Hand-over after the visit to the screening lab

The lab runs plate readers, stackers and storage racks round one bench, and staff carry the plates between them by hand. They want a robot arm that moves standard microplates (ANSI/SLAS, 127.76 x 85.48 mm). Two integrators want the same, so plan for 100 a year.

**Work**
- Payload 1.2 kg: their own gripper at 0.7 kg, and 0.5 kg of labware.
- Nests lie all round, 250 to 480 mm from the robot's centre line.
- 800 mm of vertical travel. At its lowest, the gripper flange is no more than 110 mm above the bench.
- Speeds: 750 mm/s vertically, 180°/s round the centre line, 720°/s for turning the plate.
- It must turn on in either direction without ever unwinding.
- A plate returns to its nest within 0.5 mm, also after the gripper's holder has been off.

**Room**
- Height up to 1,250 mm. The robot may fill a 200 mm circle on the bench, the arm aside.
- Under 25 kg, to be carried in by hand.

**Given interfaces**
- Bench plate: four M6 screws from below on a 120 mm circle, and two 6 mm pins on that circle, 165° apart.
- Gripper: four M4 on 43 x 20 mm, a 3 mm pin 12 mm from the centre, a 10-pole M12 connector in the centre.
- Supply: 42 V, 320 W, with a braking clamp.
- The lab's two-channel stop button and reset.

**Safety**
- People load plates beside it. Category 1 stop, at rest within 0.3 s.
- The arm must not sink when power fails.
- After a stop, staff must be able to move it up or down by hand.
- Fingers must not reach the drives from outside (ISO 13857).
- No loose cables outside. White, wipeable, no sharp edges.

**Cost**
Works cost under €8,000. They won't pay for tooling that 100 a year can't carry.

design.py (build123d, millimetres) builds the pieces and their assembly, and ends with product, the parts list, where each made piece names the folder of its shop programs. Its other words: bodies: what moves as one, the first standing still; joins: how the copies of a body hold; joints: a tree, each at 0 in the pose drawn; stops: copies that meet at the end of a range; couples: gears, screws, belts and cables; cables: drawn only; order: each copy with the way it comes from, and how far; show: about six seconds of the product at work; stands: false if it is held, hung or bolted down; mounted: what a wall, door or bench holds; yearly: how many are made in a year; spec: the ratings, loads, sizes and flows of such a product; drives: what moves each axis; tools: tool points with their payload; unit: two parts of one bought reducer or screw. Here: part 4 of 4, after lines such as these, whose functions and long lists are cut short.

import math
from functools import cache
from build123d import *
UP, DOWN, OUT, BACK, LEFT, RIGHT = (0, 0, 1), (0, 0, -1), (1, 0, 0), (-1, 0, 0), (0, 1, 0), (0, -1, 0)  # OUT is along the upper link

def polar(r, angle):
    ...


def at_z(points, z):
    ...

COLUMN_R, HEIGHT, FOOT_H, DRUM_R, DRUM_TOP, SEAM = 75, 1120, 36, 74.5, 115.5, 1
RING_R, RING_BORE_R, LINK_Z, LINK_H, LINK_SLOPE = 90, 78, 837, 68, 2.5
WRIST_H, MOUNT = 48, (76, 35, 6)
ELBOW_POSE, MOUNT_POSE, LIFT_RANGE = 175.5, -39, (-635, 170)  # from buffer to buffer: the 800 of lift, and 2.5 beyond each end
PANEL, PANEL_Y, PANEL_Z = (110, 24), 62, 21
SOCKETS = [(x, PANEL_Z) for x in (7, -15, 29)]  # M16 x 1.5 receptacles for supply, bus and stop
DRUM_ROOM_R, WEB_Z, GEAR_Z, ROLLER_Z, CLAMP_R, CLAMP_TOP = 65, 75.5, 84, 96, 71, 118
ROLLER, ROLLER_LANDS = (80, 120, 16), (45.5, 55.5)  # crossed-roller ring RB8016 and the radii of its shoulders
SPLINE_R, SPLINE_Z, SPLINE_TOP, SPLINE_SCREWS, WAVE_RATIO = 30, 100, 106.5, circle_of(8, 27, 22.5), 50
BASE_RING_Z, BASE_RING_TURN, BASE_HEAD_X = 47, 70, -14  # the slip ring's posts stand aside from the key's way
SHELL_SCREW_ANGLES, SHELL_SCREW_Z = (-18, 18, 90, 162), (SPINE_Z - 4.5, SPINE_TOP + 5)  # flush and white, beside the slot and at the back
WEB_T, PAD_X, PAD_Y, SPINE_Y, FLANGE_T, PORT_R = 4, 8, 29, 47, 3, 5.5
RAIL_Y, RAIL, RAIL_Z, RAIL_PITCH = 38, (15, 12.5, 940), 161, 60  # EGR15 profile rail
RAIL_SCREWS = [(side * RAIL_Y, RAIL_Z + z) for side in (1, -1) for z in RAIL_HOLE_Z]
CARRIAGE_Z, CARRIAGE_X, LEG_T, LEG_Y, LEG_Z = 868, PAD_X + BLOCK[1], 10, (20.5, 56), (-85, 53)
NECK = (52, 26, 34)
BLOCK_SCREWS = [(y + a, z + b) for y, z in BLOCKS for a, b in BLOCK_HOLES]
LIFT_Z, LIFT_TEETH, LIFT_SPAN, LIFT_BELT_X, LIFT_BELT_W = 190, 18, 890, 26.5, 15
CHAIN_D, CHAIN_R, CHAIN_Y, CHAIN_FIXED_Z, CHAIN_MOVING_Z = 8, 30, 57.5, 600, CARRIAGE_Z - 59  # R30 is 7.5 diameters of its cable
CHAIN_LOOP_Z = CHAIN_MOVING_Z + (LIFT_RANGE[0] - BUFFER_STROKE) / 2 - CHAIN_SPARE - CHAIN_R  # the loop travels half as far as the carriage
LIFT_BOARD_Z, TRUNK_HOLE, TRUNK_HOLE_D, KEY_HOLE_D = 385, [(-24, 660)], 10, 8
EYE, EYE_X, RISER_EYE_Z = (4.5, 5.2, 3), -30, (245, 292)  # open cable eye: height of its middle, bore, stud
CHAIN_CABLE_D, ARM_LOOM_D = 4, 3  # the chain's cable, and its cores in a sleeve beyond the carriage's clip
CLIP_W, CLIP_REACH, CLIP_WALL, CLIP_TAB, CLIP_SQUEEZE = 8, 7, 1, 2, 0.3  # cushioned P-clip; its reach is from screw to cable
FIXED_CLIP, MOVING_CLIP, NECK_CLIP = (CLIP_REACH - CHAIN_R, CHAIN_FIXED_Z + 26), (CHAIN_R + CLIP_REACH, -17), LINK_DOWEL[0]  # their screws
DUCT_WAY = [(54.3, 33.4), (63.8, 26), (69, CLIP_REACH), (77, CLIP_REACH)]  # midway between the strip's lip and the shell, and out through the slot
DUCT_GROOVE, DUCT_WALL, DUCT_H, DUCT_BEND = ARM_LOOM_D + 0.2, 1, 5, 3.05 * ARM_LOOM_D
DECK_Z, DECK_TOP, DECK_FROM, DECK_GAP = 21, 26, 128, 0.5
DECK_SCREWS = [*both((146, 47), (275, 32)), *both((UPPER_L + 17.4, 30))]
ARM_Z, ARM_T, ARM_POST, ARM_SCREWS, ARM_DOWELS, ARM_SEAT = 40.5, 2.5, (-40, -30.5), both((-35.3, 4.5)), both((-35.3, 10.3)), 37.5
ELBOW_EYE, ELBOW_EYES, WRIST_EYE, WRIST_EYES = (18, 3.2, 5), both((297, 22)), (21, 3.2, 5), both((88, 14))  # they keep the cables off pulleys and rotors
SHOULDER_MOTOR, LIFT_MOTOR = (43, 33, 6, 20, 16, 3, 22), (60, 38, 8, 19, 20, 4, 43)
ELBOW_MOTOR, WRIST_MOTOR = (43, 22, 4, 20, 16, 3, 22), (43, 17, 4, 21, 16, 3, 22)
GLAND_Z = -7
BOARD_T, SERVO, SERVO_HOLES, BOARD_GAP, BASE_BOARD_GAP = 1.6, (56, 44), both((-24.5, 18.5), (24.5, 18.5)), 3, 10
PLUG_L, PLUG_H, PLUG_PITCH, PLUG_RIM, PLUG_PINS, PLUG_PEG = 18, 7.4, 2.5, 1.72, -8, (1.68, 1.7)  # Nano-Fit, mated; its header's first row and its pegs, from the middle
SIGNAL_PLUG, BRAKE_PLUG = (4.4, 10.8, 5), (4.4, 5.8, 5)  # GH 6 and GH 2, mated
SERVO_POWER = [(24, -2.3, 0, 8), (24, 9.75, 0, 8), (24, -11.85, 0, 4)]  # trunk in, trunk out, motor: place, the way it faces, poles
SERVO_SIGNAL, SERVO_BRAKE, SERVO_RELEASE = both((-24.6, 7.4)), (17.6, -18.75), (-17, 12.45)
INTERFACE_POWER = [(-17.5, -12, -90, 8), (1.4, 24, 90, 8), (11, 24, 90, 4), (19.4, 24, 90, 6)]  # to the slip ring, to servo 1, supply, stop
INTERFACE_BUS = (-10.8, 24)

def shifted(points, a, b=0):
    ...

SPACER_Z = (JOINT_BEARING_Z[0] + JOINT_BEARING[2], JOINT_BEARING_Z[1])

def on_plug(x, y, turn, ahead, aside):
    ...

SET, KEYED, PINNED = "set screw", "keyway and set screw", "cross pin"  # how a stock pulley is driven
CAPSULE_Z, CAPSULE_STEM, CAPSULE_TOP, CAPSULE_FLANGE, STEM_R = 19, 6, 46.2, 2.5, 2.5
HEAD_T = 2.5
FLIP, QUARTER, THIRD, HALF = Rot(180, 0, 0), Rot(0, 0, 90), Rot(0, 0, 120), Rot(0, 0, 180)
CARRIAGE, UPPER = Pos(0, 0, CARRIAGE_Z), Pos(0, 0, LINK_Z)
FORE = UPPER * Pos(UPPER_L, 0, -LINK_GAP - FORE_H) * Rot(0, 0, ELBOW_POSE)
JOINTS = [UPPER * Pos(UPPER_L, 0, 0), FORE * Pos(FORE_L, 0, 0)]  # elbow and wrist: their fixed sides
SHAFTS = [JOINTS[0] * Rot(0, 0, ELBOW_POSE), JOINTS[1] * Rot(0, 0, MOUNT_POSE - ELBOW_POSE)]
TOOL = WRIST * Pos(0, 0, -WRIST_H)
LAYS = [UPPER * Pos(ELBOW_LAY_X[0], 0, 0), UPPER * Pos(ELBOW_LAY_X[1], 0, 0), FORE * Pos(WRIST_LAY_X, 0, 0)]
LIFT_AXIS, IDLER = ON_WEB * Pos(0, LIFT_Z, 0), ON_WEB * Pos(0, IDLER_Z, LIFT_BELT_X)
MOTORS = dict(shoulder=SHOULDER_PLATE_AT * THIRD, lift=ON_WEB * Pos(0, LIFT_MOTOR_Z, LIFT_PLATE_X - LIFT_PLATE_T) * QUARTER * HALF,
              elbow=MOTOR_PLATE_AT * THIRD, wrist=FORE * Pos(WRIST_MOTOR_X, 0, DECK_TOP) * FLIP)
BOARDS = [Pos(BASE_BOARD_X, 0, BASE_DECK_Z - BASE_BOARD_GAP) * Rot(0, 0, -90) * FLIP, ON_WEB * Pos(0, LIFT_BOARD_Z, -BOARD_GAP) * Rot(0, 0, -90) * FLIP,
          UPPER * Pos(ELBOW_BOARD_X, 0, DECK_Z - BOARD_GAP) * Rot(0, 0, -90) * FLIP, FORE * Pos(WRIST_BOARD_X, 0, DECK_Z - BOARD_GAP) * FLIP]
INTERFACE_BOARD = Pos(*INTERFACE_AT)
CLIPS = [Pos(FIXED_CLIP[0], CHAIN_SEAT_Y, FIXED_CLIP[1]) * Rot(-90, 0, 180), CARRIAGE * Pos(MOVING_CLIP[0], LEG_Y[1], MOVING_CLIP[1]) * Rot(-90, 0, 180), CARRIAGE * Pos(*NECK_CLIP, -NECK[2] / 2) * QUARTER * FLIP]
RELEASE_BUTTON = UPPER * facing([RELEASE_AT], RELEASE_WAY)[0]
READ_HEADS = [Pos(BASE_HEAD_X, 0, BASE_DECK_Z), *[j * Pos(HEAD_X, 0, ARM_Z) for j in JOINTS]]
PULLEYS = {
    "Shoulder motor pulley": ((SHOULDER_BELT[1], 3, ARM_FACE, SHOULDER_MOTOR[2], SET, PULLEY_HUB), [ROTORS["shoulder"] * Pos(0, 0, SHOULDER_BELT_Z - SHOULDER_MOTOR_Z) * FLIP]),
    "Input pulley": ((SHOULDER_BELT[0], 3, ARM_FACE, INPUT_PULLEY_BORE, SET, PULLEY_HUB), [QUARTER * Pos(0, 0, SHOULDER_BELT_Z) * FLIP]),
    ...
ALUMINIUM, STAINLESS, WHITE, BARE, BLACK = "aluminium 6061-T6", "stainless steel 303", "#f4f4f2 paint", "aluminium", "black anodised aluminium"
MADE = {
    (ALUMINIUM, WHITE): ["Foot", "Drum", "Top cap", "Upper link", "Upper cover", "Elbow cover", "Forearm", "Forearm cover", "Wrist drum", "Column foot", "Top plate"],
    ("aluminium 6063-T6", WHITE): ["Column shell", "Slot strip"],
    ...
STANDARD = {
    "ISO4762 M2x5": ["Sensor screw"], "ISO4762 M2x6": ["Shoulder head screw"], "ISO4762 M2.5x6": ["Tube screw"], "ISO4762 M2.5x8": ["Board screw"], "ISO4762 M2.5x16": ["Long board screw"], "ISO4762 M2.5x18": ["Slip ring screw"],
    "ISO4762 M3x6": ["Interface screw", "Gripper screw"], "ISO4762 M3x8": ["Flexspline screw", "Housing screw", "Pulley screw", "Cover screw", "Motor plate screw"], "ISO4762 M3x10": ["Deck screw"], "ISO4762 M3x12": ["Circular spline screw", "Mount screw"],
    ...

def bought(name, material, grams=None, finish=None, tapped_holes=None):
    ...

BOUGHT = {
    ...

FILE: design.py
    "Base deck spacer": bought("spacer sleeve 4.3 x 8 x 12.5", "aluminium"), "Slip ring spacer": bought("spacer sleeve 2.7 x 5 x 12", "aluminium"), "Chain spacer": bought("spacer sleeve 3.2 x 6 x 6", "aluminium"),
    "Board spacer": bought("spacer sleeve 2.7 x 5 x 3", "aluminium"), "Long board spacer": bought("spacer sleeve 2.7 x 5 x 10", "aluminium"),
    "Lift shim": bought("shim ring 10 x 13 x 0.5", "steel"), "Layshaft shim": bought("shim ring 8 x 10 x 0.5", "steel"),
}
SCREW_FINISH = {**dict.fromkeys(("Cover screw", "Gripper screw", "Mount screw"), "blackened steel"), "Shell screw": WHITE}
PIECES = {
    **{name: {"folder": name.lower().replace(" ", "_"), "material": material, "finish": finish} for (material, finish), names in MADE.items() for name in names},
    **{name: {"bought": size, **({"finish": SCREW_FINISH[name]} if name in SCREW_FINISH else {})} for size, names in STANDARD.items() for name in names},
    **BOUGHT,
}

# ---- Order of assembly; each step also says which body its copies move with
BODIES, SOLDERED = {"base": []}, []


def many(piece, count, first=1):
    return [f"{piece}-{first + k}" for k in range(count)]


def put(body, copies, side=None, travel=40, **more):
    copies = [copies] if isinstance(copies, str) else copies
    for copy, its_body in zip(copies, [body] * len(copies) if isinstance(body, str) else body):
        BODIES.setdefault(its_body, []).append(copy)
    return {"put": copies, **({"from": list(side), "travel": travel} if side else {}), **more}


def group(name, side, travel, *steps):
    return [{"group": name, "steps": list(steps)}, {"put": [f"@{name}"], "from": list(side), "travel": travel}]


def turned_by(place, way):
    return tuple((place * Pos(*way)).position - place.position)


def put_bearing(piece, k, turning, still, side, travel=20):
    return put([turning, still], [f"{piece} inner-{k}", f"{piece} outer-{k}"], side, travel)


def put_motor(axis, body, side=None, travel=40):
    return put([body, f"{axis.lower()} rotor"], [f"{axis} stator-1", f"{axis} rotor-1"], side, travel)


def fastener_of(piece, k=1):
    grip = PULLEYS[piece][0][4]
    same = [(name, n) for name, (size, copies) in PULLEYS.items() if size[4] == grip for n in range(1, len(copies) + 1)]
    name = {SET: "Small set screw", KEYED: "Large set screw", PINNED: "Cross pin"}[grip]
    return f"{name}-{same.index((piece, k)) + 1}"


def put_fastener(body, piece, k=1):
    size, places = PULLEYS[piece]
    return put(body, fastener_of(piece, k), turned_by(places[k - 1], OUT), 16 if size[4] == PINNED else 8)


def put_pulley(body, piece, k, side, travel=25):
    """A stock pulley and its set screw or pin."""
    return [put(body, f"{piece}-{k}", side, travel), put_fastener(body, piece, k)]


def put_belt(body, copy, toward_small, side, shift=14):
    """A belt is hooked over its flanged pulley before it meets the large one, which has no flange and slides in sideways."""
    return put(body, copy, path=[list(Vector(toward_small) * shift), list(Vector(side) * 30)])


def put_board(body, k, side):
    """A servo board with its plugs, on spacers."""
    spacers, screws = (many("Long board spacer", 4), many("Long board screw", 4)) if k == 1 else (many("Board spacer", 4, 4 * k - 7), many("Board screw", 4, 4 * k - 7))
    soldered = [*many("Trunk plug", 2, 2 * k - 1), f"Power plug-{k}", *many("Signal plug", 2, 2 * k - 1), *many("Brake plug", 2, 2 * k - 1), f"Power stage-{k}"]
    sink = [put(body, f"Heat sink-{k}", side, 15)] if k <= 2 else []
    SOLDERED.extend([copy, f"Servo board-{k}", "solder"] for copy in soldered)
    return [put(body, spacers, side, 20), *group(f"servo {k}", side, 40, put(body, f"Servo board-{k}"), put(body, soldered, side, 15), *sink), put(body, screws, side, 25)]


def put_layshaft(body, k, turning, carrier, wheel, open_side):
    """A block with its bearings, upper pulley and shaft, built on the bench and put up through the deck."""
    return [*group(f"layshaft {k}", DOWN, 50, put(body, carrier), put_bearing("Layshaft bearing", 2 * k - 1, turning, body, DOWN), put_bearing("Layshaft bearing", 2 * k, turning, body, UP),
                   put(turning, f"{wheel}-1", open_side), put(turning, f"Layshaft-{k}", UP, 50), put_fastener(turning, wheel), put(turning, f"Layshaft shim-{k}", DOWN, 20)), put(body, many("Layshaft block screw", 2, 2 * k - 1), DOWN, 25)]


def put_joint(body, k, turning):
    """Housing, bearings and hollow shaft of the elbow (1) or the wrist (2). Both dowels are pressed into the bare shaft, on an anvil."""
    return [*group(f"housing {k}", DOWN, 30, put(body, f"Joint housing-{k}"), put_bearing("Joint bearing", 2 * k - 1, turning, body, UP, 30), put(body, f"Bearing spacer-{k}", UP, 20), put(turning, f"Inner spacer-{k}", UP, 20),
                   put_bearing("Joint bearing", 2 * k, turning, body, UP)),
            put(body, many("Housing screw", 4, 4 * k - 3), DOWN, 25),
            *group(f"joint shaft {k}", DOWN, 45, put(turning, f"Joint shaft-{k}"), put(turning, f"Flange dowel-{k}", DOWN, 15), put(turning, f"Pulley dowel-{k}", UP, 15)), put(turning, f"Drive bush-{k}", UP, 30)]


def put_joint_top(body, k, turning):
    """Pulley, encoder and slip ring of the elbow (1) or the wrist (2)."""
    return [put(turning, f"Joint pulley-{k}", UP, 20), put(turning, many("Pulley screw", 4, 4 * k - 3), UP, 15), put(turning, f"Joint encoder ring-{k}", UP, 10), put(body, many("Encoder arm dowel", 2, 2 * k - 1), UP, 15),
            *group(f"encoder {k}", UP, 45, put(body, f"Encoder arm-{k}"), put(body, f"Read head-{k + 1}", DOWN, 25), put([body, turning], [f"Joint slip ring stator-{k}", f"Joint slip ring rotor-{k}"], DOWN, 25),
                   put(body, many("Sensor screw", 4, 4 * k - 3), UP, 10)), put(body, many("Encoder arm screw", 2, 2 * k - 1), UP, 25)]


TOWARD_ELBOW, INTERFACE_PLUGS = turned_by(FORE, BACK), [*many("Trunk plug", 2, 9), "Power plug-5", "Stop plug-1", "Signal plug-9"]
ORDER = [
    put("base", "Drum-1"),
    put("base", "Flexspline-1", UP), put("base", many("Flexspline screw", 8), UP),
    *group("input shaft", UP, 60, put("shoulder input", "Input shaft-1"), put_bearing("Input bearing", 1, "shoulder input", "base", DOWN, 25)), put("base", "Input seal-1", DOWN, 45),
    put("shoulder input", "Wave generator-1", UP, 25), put_bearing("Input bearing", 2, "shoulder input", "column", UP), put("column", "Input spring-1", UP, 10),
    *group("turntable", UP, 35, put("column", "Turntable-1"), put("column", "Circular spline-1", DOWN, 20), put("column", many("Circular spline screw", 8), DOWN, 25),
           put_bearing("Roller ring", 1, "column", "base", DOWN, 25), put("column", "Inner clamp-1", DOWN, 15), put("column", many("Inner clamp screw", 6), DOWN, 15)),
    put("base", "Outer clamp-1", UP, 15), put("base", many("Outer clamp screw", 8), UP, 20),
    put("column", "Tube dowel-1", UP, 10), put("column", "Cable tube-1", UP, 80), put("column", many("Tube screw", 3), UP, 15),
    *put_pulley("shoulder input", "Input pulley", 1, DOWN, 50),
    put("base", many("Base deck dowel", 2), DOWN, 50), put("base", many("Base deck spacer", 4), DOWN, 50),
    *group("base deck", DOWN, 60, put("base", "Base deck-1"), put("base", ["Head dowel-1", "Head diamond pin-1"], DOWN, 10), put("base", "Read head-1", DOWN, 10), put("base", many("Shoulder head screw", 2), UP, 15),
           *group("shoulder motor", DOWN, 30, put("base", "Shoulder plate-1"), put_motor("Shoulder", "base", DOWN), put("base", many("Shoulder motor screw", 3), UP, 15), *put_pulley("shoulder rotor", "Shoulder motor pulley", 1, UP)),
           put("base", many("Shoulder plate screw", 2), DOWN, 20), put_belt("base", "Shoulder belt-1", OUT, UP, 10)),
    put("base", many("Base deck screw", 4), DOWN, 50),
    put("column", "Shoulder encoder ring-1", DOWN, 30), put("column", "Encoder set screw-1", LEFT, 70), put("column", "Tube bush-1", DOWN, 25), put("base", many("Service plug", 2), LEFT, 12),
    put("base", many("Slip ring spacer", 2), DOWN, 30), put(["base", "column"], ["Shoulder slip ring stator-1", "Shoulder slip ring rotor-1"], DOWN), put("base", many("Slip ring screw", 2), DOWN),
    *put_board("base", 1, DOWN),
    # Both looms are plugged with the foot 100 away, and fold into it on the side away from the motor.
    *group("foot", DOWN, 100, put("base", "Foot-1"), put("base", ["Supply receptacle-1", "Bus receptacle-1", "Stop receptacle-1"], LEFT, 30), put("base", "Column dowel-1", UP, 15),
           *group("interface", UP, 40, put("base", "Interface board-1"), put("base", INTERFACE_PLUGS, UP, 15)), put("base", many("Interface screw", 4), UP)),
    put("base", many("Foot screw", 4), DOWN, 50), put("column", "Column dowel-2", UP, 15),

    *group("spine", UP, 30, put("column", "Spine-1"), put("column", many("Column dowel", 2, 3), DOWN, 15), put("column", "Column foot-1", DOWN, 20), put("column", many("Spine screw", 4), DOWN, 30)),
    put("column", many("Turntable screw", 6), UP, 20),
    put("column", "Cable bush-1", LEFT, 10), put("column", many("Cable eye", 2), LEFT, 15), put("column", "Cable eye-3", RIGHT, 15),
    put("column", many("Rail", 2), OUT), put("column", many("Rail screw", len(RAIL_SCREWS)), OUT, 25),
    put("column", "Lift housing-1", BACK, 80), put("column", many("Lift housing screw", 4), OUT, 25),
    *group("lift shaft", OUT, 80, put("lift shaft", "Lift shaft-1"), put_bearing("Lift bearing", 2, "lift shaft", "column", BACK, 60)),
    put_bearing("Lift bearing", 1, "lift shaft", "column", BACK, 45), put("lift shaft", "Lift shim-1", BACK, 50), put("lift shaft", many("Lift key", 2), LEFT, 10),
    *put_pulley("lift shaft", "Lift stage pulley", 1, BACK, 60),
    *group("lift motor", BACK, 70, put_motor("Lift", "column"), *put_pulley("lift rotor", "Lift motor pulley", 1, OUT), put("column", "Lift plate-1", OUT, 30), put("column", many("Lift motor screw", 3), OUT, 20),
           put_belt("column", "Lift stage belt-1", UP, OUT, 6)),
    put("column", many("Lift plate screw", 4), OUT, 25), put(["column", "lift shaft"], ["Brake body-1", "Brake disc-1"], BACK), put("column", many("Brake screw", 3), BACK),
    *put_board("column", 2, BACK),
    put("column", "Idler block-1", OUT, 30), put("column", many("Idler block screw", 4), BACK, 25),
    # Both flanged wheels are laid in the slack loop on the bench, and the three go on together.
    *group("lift belt", OUT, 40, put("column", "Lift belt-1"), put("lift shaft", "Lift pulley-1", path=[[0, 0, 60], [30, 0, 0]]), put(["column", "idler"], ["Idler sleeve-1", "Idler wheel-1"], path=[[0, 0, -60], [30, 0, 0]])),
    put("column", "Idler screw-1", OUT), put_fastener("lift shaft", "Lift pulley"), put("lift shaft", "End washer-1", OUT, 10), put("lift shaft", "End screw-1", OUT, 15),
    put("carriage", many("Rail block", 4), UP, 320),
    put("carriage", "Belt jaw-1", LEFT, 6), put("carriage", "Belt plate-1", OUT, 50),
    put("carriage", "Carriage-1", OUT, 50), put("carriage", many("Block screw", len(BLOCK_SCREWS)), OUT, 25), put("carriage", many("Jaw screw", 2), RIGHT, 30),
    put("carriage", "Chain end-2", LEFT, 20), put("carriage", many("Moving chain screw", 2), LEFT, 15),
    put("column", many("Chain spacer", 3), LEFT, 20), put("column", ["Chain end-1", "Chain clip-1"], LEFT, 20), put("column", many("Fixed chain screw", 3), LEFT, 30), put("column", many("Chain nut", 3), RIGHT, 10),
    put("carriage", "Chain clip-2", LEFT, 20), put("carriage", "Clip screw-1", LEFT, 15), put("carriage", "Cable duct-1", LEFT, 40), put("carriage", many("Duct screw", 2), LEFT, 30),
    put("column", "Buffer-1", UP, 20), put("column", "Buffer nut-1", UP, 60), put("column", many("Strip dowel", 2), UP, 15), put("column", "Slot strip-1", UP, 1000),
    *group("top plate", UP, 30, put("column", "Top plate-1"), put("column", "Buffer-2", DOWN, 20), put("column", "Buffer nut-2", DOWN, 60)),
    put("column", many("Spine screw", 4, 5), UP, 25), put("column", "Jack screw-1", UP, 30), put("column", many("Strip screw", 2), UP, 25),
    put("column", "Column shell-1", UP, 1010),
    *[put("column", [f"Shell screw-{k + 1}", f"Shell screw-{k + 5}"], (*polar(1, angle), 0), 15) for k, angle in enumerate(SHELL_SCREW_ANGLES)],
    put("column", "Top cap-1", UP, 10), put("column", many("Cap screw", 2), UP, 20),
    put("carriage", many("Neck dowel", 2), OUT, 20), put("carriage", "Neck-1", OUT, 20), put("carriage", many("Neck screw", 4), OUT, 70), put("carriage", "Link dowel-1", UP, 15), put("carriage", "Neck clip-1", DOWN, 15), put("carriage", "Clip screw-2", DOWN, 15),

    *group("upper link", UP, 300, put("carriage", "Upper link-1"), put("carriage", "Rim-1", DOWN, 10), put("carriage", "Rim-2", UP, 10), put("carriage", "Brake release button-1", turned_by(RELEASE_BUTTON, UP), 25)),
    put("carriage", many("Link screw", 2), DOWN, 60), put("carriage", many("Deck dowel", 2), DOWN),
    *group("elbow drive", DOWN, 60, put("carriage", "Elbow deck-1"), *put_joint("carriage", 1, "forearm"),
           *put_layshaft("carriage", 1, "elbow layshaft", "Layshaft block-1", "Layshaft pulley", BACK), *put_layshaft("carriage", 2, "elbow first shaft", "First shaft block-1", "Elbow first pulley", OUT),
           *group("elbow motor", UP, 40, put("carriage", "Motor plate-1"), put_motor("Elbow", "carriage", DOWN), put("carriage", many("Elbow motor screw", 3), UP, 15)), put("carriage", many("Motor plate screw", 4), DOWN, 25),
           put_belt("carriage", "Elbow belt-1", BACK, UP, 10), *put_joint_top("carriage", 1, "forearm"),
           *put_pulley("elbow first shaft", "First shaft pulley", 1, DOWN), put_belt("carriage", "Elbow second belt-1", BACK, DOWN), *put_pulley("elbow layshaft", "Elbow second pulley", 1, DOWN),
           *group("elbow motor belt", UP, 25, put("elbow rotor", "Arm motor pulley-1"), put_belt("carriage", "Elbow motor belt-1", BACK, UP, 12)), put_fastener("elbow rotor", "Arm motor pulley"), *put_board("carriage", 3, DOWN),
           put("carriage", many("Elbow cable eye", 2), UP, 15), put("carriage", "Middle post-1", DOWN, 25)),
    put("carriage", many("Deck screw", len(DECK_SCREWS)), DOWN), put("carriage", many("Cover post", 2), DOWN),
    put("carriage", "Elbow cover-1", DOWN, 20), put("carriage", many("Cover screw", 2), DOWN, 15), put("carriage", "Upper cover-1", DOWN, 20), put("carriage", many("Cover screw", 3, 3), DOWN, 15),

    put("forearm", "Forearm-1", DOWN, 15), put("forearm", many("Flange screw", 4), DOWN, 60), put("forearm", many("Deck dowel", 2, 3), DOWN),
    *group("wrist drive", DOWN, 60, put("forearm", "Wrist deck-1"), *put_joint("forearm", 2, "wrist"), *put_layshaft("forearm", 3, "wrist layshaft", "Layshaft block-2", "Wrist layshaft pulley", TOWARD_ELBOW),
           put_belt("forearm", "Wrist belt-1", TOWARD_ELBOW, UP, 12), *put_joint_top("forearm", 2, "wrist"),
           put_motor("Wrist", "forearm", UP), put("forearm", many("Wrist motor screw", 3), DOWN, 20),
           *put_pulley("wrist rotor", "Arm motor pulley", 2, DOWN), put_belt("forearm", "Wrist motor belt-1", TOWARD_ELBOW, DOWN, 9), *put_pulley("wrist layshaft", "Wrist first pulley", 1, DOWN), *put_board("forearm", 4, DOWN),
           put("forearm", many("Wrist cable eye", 2), UP, 15)),
    put("forearm", many("Cover post", 5, 3), DOWN), put("forearm", "Forearm cover-1", DOWN, 20), put("forearm", many("Cover screw", 5, 6), DOWN, 15),
    put("wrist", "Wrist drum-1", DOWN, 15), put("wrist", many("Flange screw", 4, 5), DOWN, 60), put("wrist", many("Mount dowel", 2), DOWN, 15), put("wrist", "Wrist disc-1", DOWN, 10),
    *group("mount", DOWN, 25, put("wrist", "Tool mount-1"), put("wrist", "Tool socket-1", UP, 15), put("wrist", many("Gripper screw", 4), turned_by(TOOL, LEFT), 12), put("wrist", many("Gripper screw", 4, 5), turned_by(TOOL, RIGHT), 12)),
    put("wrist", many("Mount screw", 4), DOWN, 20),
]

# Every screw in a drive, on a turning part or on the carriage goes in with medium threadlocker; it isn't listed as glue
JOINS = [
    ["Rim-1", "Upper link-1", "glue"], ["Rim-2", "Upper link-1", "glue"],
    *[[f"Joint encoder ring-{k}", f"Joint pulley-{k}", "glue"] for k in (1, 2)], *[[f"Heat sink-{k}", f"Power stage-{k}", "glue"] for k in (1, 2)],
    ["Cable bush-1", "Spine-1", "press"], ["Tube bush-1", "Cable tube-1", "press"], ["Tube bush-1", "Shoulder slip ring rotor-1", "press"],
    *[[f"Drive bush-{k}", f"{piece}-{k}", "press"] for k in (1, 2) for piece in ("Joint shaft", "Joint slip ring rotor")],
    # One ring of each small bearing is pressed, and the other slides; on the layshafts it is set with retaining compound.
    *[[f"Layshaft bearing outer-{k + 1}", ["Layshaft block-1", "First shaft block-1", "Layshaft block-2"][k // 2], "press"] for k in range(6)], *[[f"Layshaft bearing inner-{k + 1}", f"Layshaft-{k // 2 + 1}", "glue"] for k in range(6)],
    ["Input bearing inner-1", "Input shaft-1", "press"], ["Input bearing inner-2", "Input shaft-1", "press"], *[[f"Lift bearing inner-{k}", "Lift shaft-1", "press"] for k in (1, 2)],
    ["Input seal-1", "Drum-1", "press"], *[[key_copy, "Lift shaft-1", "press"] for key_copy in many("Lift key", 2)], *[[f"Cross pin-{k + 1}", f"Layshaft-{k // 2 + 1}", "press"] for k in range(6)],
    *[[f"Joint bearing inner-{k + 1}", f"Joint shaft-{k // 2 + 1}", "press"] for k in range(4)],
    # Dowels are m6 in H7, tapped in and then shut in by the mating piece, where the one that clocks it stands in a slot; pin and hole are drawn at one size
    *[[f"Column dowel-{k + 1}", piece, "press"] for k, piece in enumerate(["Foot-1", "Turntable-1", "Spine-1", "Spine-1"])], ["Link dowel-1", "Neck-1", "press"], *[[pin, "Carriage-1", "press"] for pin in many("Neck dowel", 2)],
    *[[f"Pulley dowel-{k}", f"Joint shaft-{k}", "press"] for k in (1, 2)], *[[f"Flange dowel-{k}", f"Joint shaft-{k}", "press"] for k in (1, 2)],
    *[[f"Deck dowel-{k + 1}", link, "press"] for k, link in enumerate(["Upper link-1"] * 2 + ["Forearm-1"] * 2)],
    *[[pin, "Column foot-1", "press"] for pin in many("Strip dowel", 2)], *[[f"Encoder arm dowel-{k + 1}", deck, "press"] for k, deck in enumerate(["Elbow deck-1"] * 2 + ["Wrist deck-1"] * 2)],
    *[[pin, "Drum-1", "press"] for pin in many("Base deck dowel", 2)], ["Tube dowel-1", "Turntable-1", "press"], *[[pin, "Base deck-1", "press"] for pin in ("Head dowel-1", "Head diamond pin-1")], *[[pin, "Wrist drum-1", "press"] for pin in many("Mount dowel", 2)],
    *SOLDERED, *[[plug_copy, "Interface board-1", "solder"] for plug_copy in INTERFACE_PLUGS],
]


def hinge(name, on, place, moves=None, **more):
    return {"name": name, "type": "hinge", "on": on, "moves": moves or name, "at": list(place.position), "axis": list(turned_by(place, UP)), **more}


def belted(follows, drive, between, band):
    return {"follows": follows, "drive": drive, "between": between, "belt": band}


def cable(d, finish, *legs):
    """A cable through corners, bent at 3 d. A leg is a body, a frame, and the corners in that frame."""
    corners = [(body, (frame * Pos(*p)).position) for body, frame, *points in legs for p in points]
    ways = [(b - a).normalized() for (_, a), (_, b) in zip(corners, corners[1:])]
    through = [[corners[0][0], list(corners[0][1]), list(ways[0])]]
    for (body, point), before, after in zip(corners[1:], ways, ways[1:]):
        reach = 3.05 * d * math.tan(math.radians(before.get_angle(after)) / 2)
        through += [[body, list(point - before * reach), list(before)], [body, list(point + after * reach), list(after)]]
    return {"d": d, "finish": finish, "through": through + [[corners[-1][0], list(corners[-1][1]), list(ways[-1])]]}


def plug_lead(place, row, out):
    """A corner in front of a Nano-Fit plug, and its mouth."""
    return place, *[(*on_plug(*row[:3], PLUG_L / 2 + a, 0), BOARD_T + PLUG_H / 2) for a in (out, 0)]


def power_lead(k, which, out=10):
    """At a servo board's plug: trunk in (0), trunk out (1) or motor (2)."""
    return plug_lead(BOARDS[k], SERVO_POWER[which], out)


def upright_lead(place, at, out=7):
    return place, *[(*at, BOARD_T + SIGNAL_PLUG[2] + a) for a in (out, 0)]


def signal_lead(k, which, out=7):
    return upright_lead(BOARDS[k], SERVO_SIGNAL[which], out)


def outward(place, corner, mouth):
    return place, mouth, corner


def socket_lead(k, out):
    x, z = SOCKETS[k]
    return "base", HERE, (x, PANEL_Y - 10, z), (x, PANEL_Y - 10 - out, z)


def motor_lead(axis, motor, out=9):
    return MOTORS[axis], *[(-motor[0] / 2 - 1.5 - a, 0, GLAND_Z) for a in (0, out)]


def clip_lead(k, d, *along):
    """Corners on a clip's axis."""
    return CLIPS[k], *[(CLIP_REACH, y, d / 2 + CLIP_WALL) for y in along]


def head_lead(k):
    return READ_HEADS[k], (0, 10, -HEAD_T / 2), (0, 16.8, -HEAD_T / 2)


# Supply: an outside 42 V unit, limited to 7.6 A and with a braking clamp, feeds the supply receptacle. Every wire and contact up to servo 2 bears those 7.6 A.
# Motor rail, 42 V 6 A: through the interface board's 6.3 A fuse and its transistor switch, whose body diode leads what the motors give back to the supply's clamp.
#   Each servo board passes it on through a self-resetting 2 A fuse (4 A trip), which guards the chain's cable, the arm's slip rings and the gripper socket, each with doubled ways.
# Logic rail, 42 V 0.5 A: on a self-resetting fuse, never cut; each servo board makes 3.3 V of it. CAN comes from the bus receptacle.
# Gate rail, 42 V 0.3 A: the logic rail through the force-guided relays K1 and K2 in series. It alone feeds the gate drivers and the brake, and no motor can feed it.
# Stop (category 1; the stop receptacle takes a two-channel button and a reset): channel A closes to the logic rail and B to ground, so a short between them trips the logic fuse.
#   When either opens, the run line falls at once, all four drives brake to rest within 0.2 s, and the lift holds while its brake closes.
#   After 0.4 s that channel's relay drops, whatever the software does: gate rail and motor rail go off. Each relay has its own latch, so a stuck channel, shorted transistor or welded contact keeps one in.
#   The reset works only while both are out, and only as its button is let go; so such a fault bars the next start, and a jammed button starts nothing.
# Brake release: while it is held, the button on the upper link feeds the brake from the logic rail, past the relays and the controller. The hand that presses it bears the arm's 70 N;
#   an arm that slips leaves the thumb, and the brake closes in 20 ms. Its two leads go to servo 3, and the release core from there to servo 2; in all other plugs that place is empty.
# Trunk: motor, ground, logic, gate, run, CAN high and low. Interface to servo 1; interface, shoulder slip ring, servo 2: a laced loom of 2 x 0.5 and 5 x 0.14 mm2, ETFE.
#   Servo 2, energy chain, servo 3: chain cable, 2 x 0.34 and 6 x 0.08, clipped at both ends of the chain; its cores go on in a sleeve, through the duct to a clip under the neck.
#   Servo 3, elbow slip ring, servo 4, wrist slip ring, gripper socket: the rings' own leads, with that copper.
#   Each leg has a plug of its own at each board, and no splice; crimped leads are pushed into their plug after they have passed a tube or the grommet.
# Servo 1: shoulder motor (2.5 A, 6 A peak; 3 x 0.34), its encoder, read head 1. Servo 2: lift motor (4.6 A, 7 A peak; 3 x 0.5), its absolute encoder, brake (0.19 A).
# Servo 3: elbow motor (1.2 A, 1.5 A peak), its encoder, read head 2. Servo 4: wrist motor (0.8 A, 2 A peak), its encoder, read head 3.
HERE, TRUNK, PHASES, SIGNAL = Pos(), "grey rubber", "orange rubber", "blue rubber"
LOOM_D, LEAD_Z = 4.5, ARM_Z + ARM_T + 1.7
RISER_Y, DUCT_Z, ELBOW_WAY_Z, WRIST_WAY_Z = SPINE_Y - FLANGE_T - EYE[0], -NECK[2] / 2 - DUCT_GROOVE / 2, DECK_TOP + ELBOW_EYE[0], DECK_TOP + WRIST_EYE[0]
ELBOW_WAY_Y, WRIST_WAY_Y, (TRUNK_HOLE_X, TRUNK_HOLE_Z) = ELBOW_EYES[0][1], WRIST_EYES[0][1], TRUNK_HOLE[0]
CABLES = [
    cable(4, TRUNK, socket_lead(0, 6), ("base", *plug_lead(INTERFACE_BOARD, INTERFACE_POWER[2], 6))),

    cable(2.5, SIGNAL, socket_lead(1, 10), ("base", *upright_lead(INTERFACE_BOARD, INTERFACE_BUS, 9))),
    cable(3, SIGNAL, socket_lead(2, 8), ("base", *plug_lead(INTERFACE_BOARD, INTERFACE_POWER[3], 6))),
    # The two looms between drum and foot are service loops, 185 and 175 long.
    cable(LOOM_D, TRUNK, ("base", *outward(*power_lead(0, 0, 23))), ("base", HERE, (-10, -48, 20), (-43, 12, 28), (-48, 36, 27), (-22, 41, 18)), ("base", *plug_lead(INTERFACE_BOARD, INTERFACE_POWER[1], 9))),
    cable(LOOM_D, TRUNK, ("base", HERE, (-4.5, 10.2, 38), (-19, 27, 38), (-49, 42, 42), (-60, -7, 37), (-25, -55, 33)), ("base", *plug_lead(INTERFACE_BOARD, INTERFACE_POWER[0], 7))),
    cable(3, PHASES, ("base", *motor_lead("shoulder", SHOULDER_MOTOR, 10)), ("base", HERE, (22, -52, 47)), ("base", *power_lead(0, 2, 14))),
    cable(2, SIGNAL, ("base", *motor_lead("shoulder", SHOULDER_MOTOR)), ("base", HERE, (30, -44, 41), (-10, -24, 41), (-20, 10, 28)), ("base", *signal_lead(0, 0, 14))),
    cable(2, SIGNAL, ("base", *head_lead(0)), ("base", HERE, (-4, 33, 55), (-8, 44, 45), (-24, 40, 34)), ("base", *signal_lead(0, 1))),
    cable(LOOM_D, TRUNK, ("column", HERE, (0, 0, BASE_RING_Z + 10), (0, 0, 139), (EYE_X, -RISER_Y, 139), (EYE_X, -RISER_Y, 312)), ("column", *power_lead(1, 0, 22))),
    cable(CHAIN_CABLE_D, TRUNK, ("column", HERE, (-CHAIN_R, CHAIN_Y, CHAIN_FIXED_Z), (-CHAIN_R, CHAIN_Y, CHAIN_FIXED_Z + 10)), ("column", *clip_lead(0, CHAIN_CABLE_D, -6, 7)),
          ("column", HERE, (TRUNK_HOLE_X, 62, TRUNK_HOLE_Z), (TRUNK_HOLE_X, 20, TRUNK_HOLE_Z), (-42, -10, 430), (-42, -10, 334)), ("column", *power_lead(1, 1, 18))),
    cable(4, PHASES, ("column", *motor_lead("lift", LIFT_MOTOR, 12)), ("column", *power_lead(1, 2, 14))),
    cable(2, PHASES, ("column", HERE, (EYE_X, 25.2, LIFT_Z + 25.2), (EYE_X, RISER_Y, LIFT_Z + RISER_Y), (EYE_X, RISER_Y, 320)), ("column", *upright_lead(BOARDS[1], SERVO_BRAKE, 14))),
    cable(2, SIGNAL, ("column", *motor_lead("lift", LIFT_MOTOR)), ("column", HERE, (-36, 26, 335), (-30, 26, 405)), ("column", *signal_lead(1, 1))),
    {"d": CHAIN_D, "finish": "black plastic", "through": [
        ["column", [-CHAIN_R, CHAIN_Y, CHAIN_FIXED_Z], DOWN], ["column", [-CHAIN_R, CHAIN_Y, CHAIN_LOOP_Z + CHAIN_R], DOWN], ["column", [0, CHAIN_Y, CHAIN_LOOP_Z], OUT],
        ["column", [CHAIN_R, CHAIN_Y, CHAIN_LOOP_Z + CHAIN_R], UP], ["carriage", [CHAIN_R, CHAIN_Y, CHAIN_MOVING_Z], UP]]},
    cable(CHAIN_CABLE_D, TRUNK, ("carriage", HERE, (CHAIN_R, CHAIN_Y, CHAIN_MOVING_Z), (CHAIN_R, CHAIN_Y, CHAIN_MOVING_Z + 14)), ("carriage", *clip_lead(1, CHAIN_CABLE_D, -10, 6))),
    cable(ARM_LOOM_D, TRUNK, ("carriage", *clip_lead(1, CHAIN_CABLE_D, 6, -MOVING_CLIP[1])), ("carriage", CARRIAGE, (47, 47, 0), *at_z([(47, 39), *DUCT_WAY[1:3], (80, CLIP_REACH)], DUCT_Z)),
          ("carriage", *clip_lead(2, ARM_LOOM_D, -10, 23)), ("carriage", UPPER, (123, -46, 12.7)), ("carriage", *power_lead(2, 0, 13))),
    *[cable(1, SIGNAL, ("carriage", RELEASE_BUTTON, (2 * side, 0, -20), (2 * side, 0, -32)), ("carriage", UPPER, (116, 27 + 1.5 * side, 4.4)), ("carriage", *upright_lead(BOARDS[2], shifted([SERVO_RELEASE], -0.6 * side)[0]))) for side in (1, -1)],
    cable(3, TRUNK, ("carriage", JOINTS[0], (-4.6, 0, LEAD_Z)), ("carriage", UPPER, (340, 0, LEAD_Z), (315, -ELBOW_WAY_Y, ELBOW_WAY_Z), (270, -ELBOW_WAY_Y, ELBOW_WAY_Z), (198, -37, ELBOW_WAY_Z), (198, -37, 5), (165, -43, 5)), ("carriage", *power_lead(2, 1, 13))),
    cable(3, PHASES, ("carriage", *motor_lead("elbow", ELBOW_MOTOR, 15)), ("carriage", *power_lead(2, 2, 12))),
    cable(2, SIGNAL, ("carriage", *motor_lead("elbow", ELBOW_MOTOR)), ("carriage", UPPER, (203, -35, 4.4), (165, -18, 4.4)), ("carriage", *signal_lead(2, 0))),
    cable(2, SIGNAL, ("carriage", *head_lead(1)), ("carriage", UPPER, (320, ELBOW_WAY_Y, ELBOW_WAY_Z), (220, ELBOW_WAY_Y, ELBOW_WAY_Z), (198, 37, ELBOW_WAY_Z), (198, 37, 4.4)), ("carriage", *signal_lead(2, 1))),
    cable(3, TRUNK, ("forearm", SHAFTS[0], (0, 0, CAPSULE_Z - CAPSULE_STEM)), ("forearm", FORE, (0, 0, 35), (42, -21, 35), (42, -21, 12.7)), ("forearm", *power_lead(3, 0))),
    cable(3, TRUNK, ("forearm", JOINTS[1], (-4.6, 0, LEAD_Z)), ("forearm", FORE, (125, 0, LEAD_Z), (102, -WRIST_WAY_Y, WRIST_WAY_Z), (76, -WRIST_WAY_Y, WRIST_WAY_Z), (44, -26, WRIST_WAY_Z), (44, -26, 30)), ("forearm", *power_lead(3, 1))),
    cable(3, PHASES, ("forearm", *motor_lead("wrist", WRIST_MOTOR, 12)), ("forearm", FORE, (24, 20, 34), (44, 25, 34)), ("forearm", *power_lead(3, 2))),
    cable(2, SIGNAL, ("forearm", *motor_lead("wrist", WRIST_MOTOR, 8)), ("forearm", FORE, (27, 18, 33), (40, 20, 33), (38, 18, 4.4)), ("forearm", *signal_lead(3, 0))),
    cable(2, SIGNAL, ("forearm", *head_lead(2)), ("forearm", FORE, (104, WRIST_WAY_Y, WRIST_WAY_Z), (76, WRIST_WAY_Y, WRIST_WAY_Z), (44, 24, WRIST_WAY_Z), (42, 21, 4.4)), ("forearm", *signal_lead(3, 1))),
    cable(3, TRUNK, ("wrist", SHAFTS[1], (0, 0, CAPSULE_Z - CAPSULE_STEM)), ("wrist", TOOL, (0, 0, 34), (0, 27, 32), (-22, 12, 29), (-22, -12, 26), (0, -27, 23), (0, 0, 21), (0, 0, 10))),  # a service loop, to draw the mount off its dowels
]

product = {
    "name": "Four-axis microplate handling robot",
    "yearly": 100,
    "pieces": PIECES,
    "bodies": BODIES,
    "joins": JOINS,
    "joints": [
        hinge("shoulder", "base", Pos(0, 0, ROLLER_Z + ROLLER[2] / 2), "column"),
        {"name": "lift", "type": "slide", "on": "column", "moves": "carriage", "at": [PAD_X + RAIL[1], 0, CARRIAGE_Z], "axis": UP, "range": LIFT_RANGE},
        hinge("elbow", "carriage", JOINTS[0] * Pos(0, 0, SPACER_Z[0]), "forearm"),
        hinge("wrist", "forearm", JOINTS[1] * Pos(0, 0, SPACER_Z[0])),
        hinge("shoulder input", "base", Pos(0, 0, GEAR_Z)), hinge("shoulder rotor", "base", MOTORS["shoulder"]),
        hinge("lift shaft", "column", LIFT_AXIS), hinge("lift rotor", "column", MOTORS["lift"]), hinge("idler", "column", IDLER),
        hinge("elbow layshaft", "carriage", LAYS[0] * Pos(0, 0, DECK_Z)), hinge("elbow first shaft", "carriage", LAYS[1] * Pos(0, 0, DECK_Z)), hinge("elbow rotor", "carriage", MOTORS["elbow"]),
        hinge("wrist layshaft", "forearm", LAYS[2] * Pos(0, 0, DECK_Z)), hinge("wrist rotor", "forearm", MOTORS["wrist"] * FLIP),
    ],
    "stops": [{"joint": "lift", "at": LIFT_RANGE[0], "between": ["Carriage-1", "Buffer-1"]}, {"joint": "lift", "at": LIFT_RANGE[1], "between": ["Carriage-1", "Buffer-2"]}],
    "couples": [
        {"follows": "shoulder input", "drive": "shoulder", "ratio": WAVE_RATIO + 1, "between": ["Wave generator-1", "Circular spline-1"], "unit": True},
        belted("shoulder rotor", "shoulder input", ["Shoulder motor pulley-1", "Input pulley-1"], "Shoulder belt-1"),
        {"follows": "lift shaft", "drive": "lift", "ratio": -360 / (5 * LIFT_TEETH), "between": ["Lift pulley-1", "Belt jaw-1"], "belt": "Lift belt-1"},  # the jaw is no wheel: it clamps one run of the belt
        belted("idler", "lift shaft", ["Idler wheel-1", "Lift pulley-1"], "Lift belt-1"),
        belted("lift rotor", "lift shaft", ["Lift motor pulley-1", "Lift stage pulley-1"], "Lift stage belt-1"),
        belted("elbow layshaft", "elbow", ["Layshaft pulley-1", "Joint pulley-1"], "Elbow belt-1"),
        belted("elbow first shaft", "elbow layshaft", ["First shaft pulley-1", "Elbow second pulley-1"], "Elbow second belt-1"),
        belted("elbow rotor", "elbow first shaft", ["Arm motor pulley-1", "Elbow first pulley-1"], "Elbow motor belt-1"),
        belted("wrist layshaft", "wrist", ["Wrist layshaft pulley-1", "Joint pulley-2"], "Wrist belt-1"),
        belted("wrist rotor", "wrist layshaft", ["Arm motor pulley-2", "Wrist first pulley-1"], "Wrist motor belt-1"),
    ],
    "drives": [
        {"joint": "shoulder", "by": ["Shoulder stator-1", "Shoulder rotor-1"], "rated": 12, "peak": 28, "speed": 180},  # 0.17 N m x 102 x 0.7; stretched and loaded, 360 deg/s2 ask 7 N m
        {"joint": "lift", "by": ["Lift stator-1", "Lift rotor-1"], "rated": 165, "peak": 250, "speed": 750, "brake": True},
        {"joint": "elbow", "by": ["Elbow stator-1", "Elbow rotor-1"], "rated": 4, "peak": 5, "speed": 360},  # 0.1 N m x 48.2 x 0.88; the last belt sets the peak, 175 of its 180 N; 1440 deg/s2 ask 3.7 N m
        {"joint": "wrist", "by": ["Wrist stator-1", "Wrist rotor-1"], "rated": 1, "peak": 2.4, "speed": 720},  # 0.055 N m x 20.6 x 0.9; 2880 deg/s2 ask 0.7 N m
    ],
    "tools": [{"on": "Tool mount-1", "at": list((TOOL * Pos(0, 0, -MOUNT[2])).position), "payload_kg": 1.2}],
    "cables": CABLES,
    "order": ORDER,
    "stands": False,
    "mounted": ["Foot-1"],
    "show": [
        {"move": {"shoulder": -20, "elbow": -140, "wrist": 160}, "seconds": 1.2},
        {"move": {"lift": 60}, "seconds": 0.4},
        {"move": {"shoulder": -60, "elbow": -50, "wrist": 110}, "seconds": 0.8},
        {"move": {"shoulder": -185, "lift": -520, "elbow": -150, "wrist": 245}, "seconds": 1.6},
        {"move": {"lift": -580}, "seconds": 0.4},
        {"move": {"shoulder": 0, "lift": 0, "elbow": 0, "wrist": 0}, "seconds": 1.8},
    ],
    "spec": {
        "grams": 19500,
        "size": [None, 2 * RING_R, HEIGHT], "volts": 42, "watts": 320, "mates": [["Foot-1", "PCD 120"]],
        "loads": [{"on": "Tool mount-1", "newtons": 12, "way": DOWN}],
    },
}
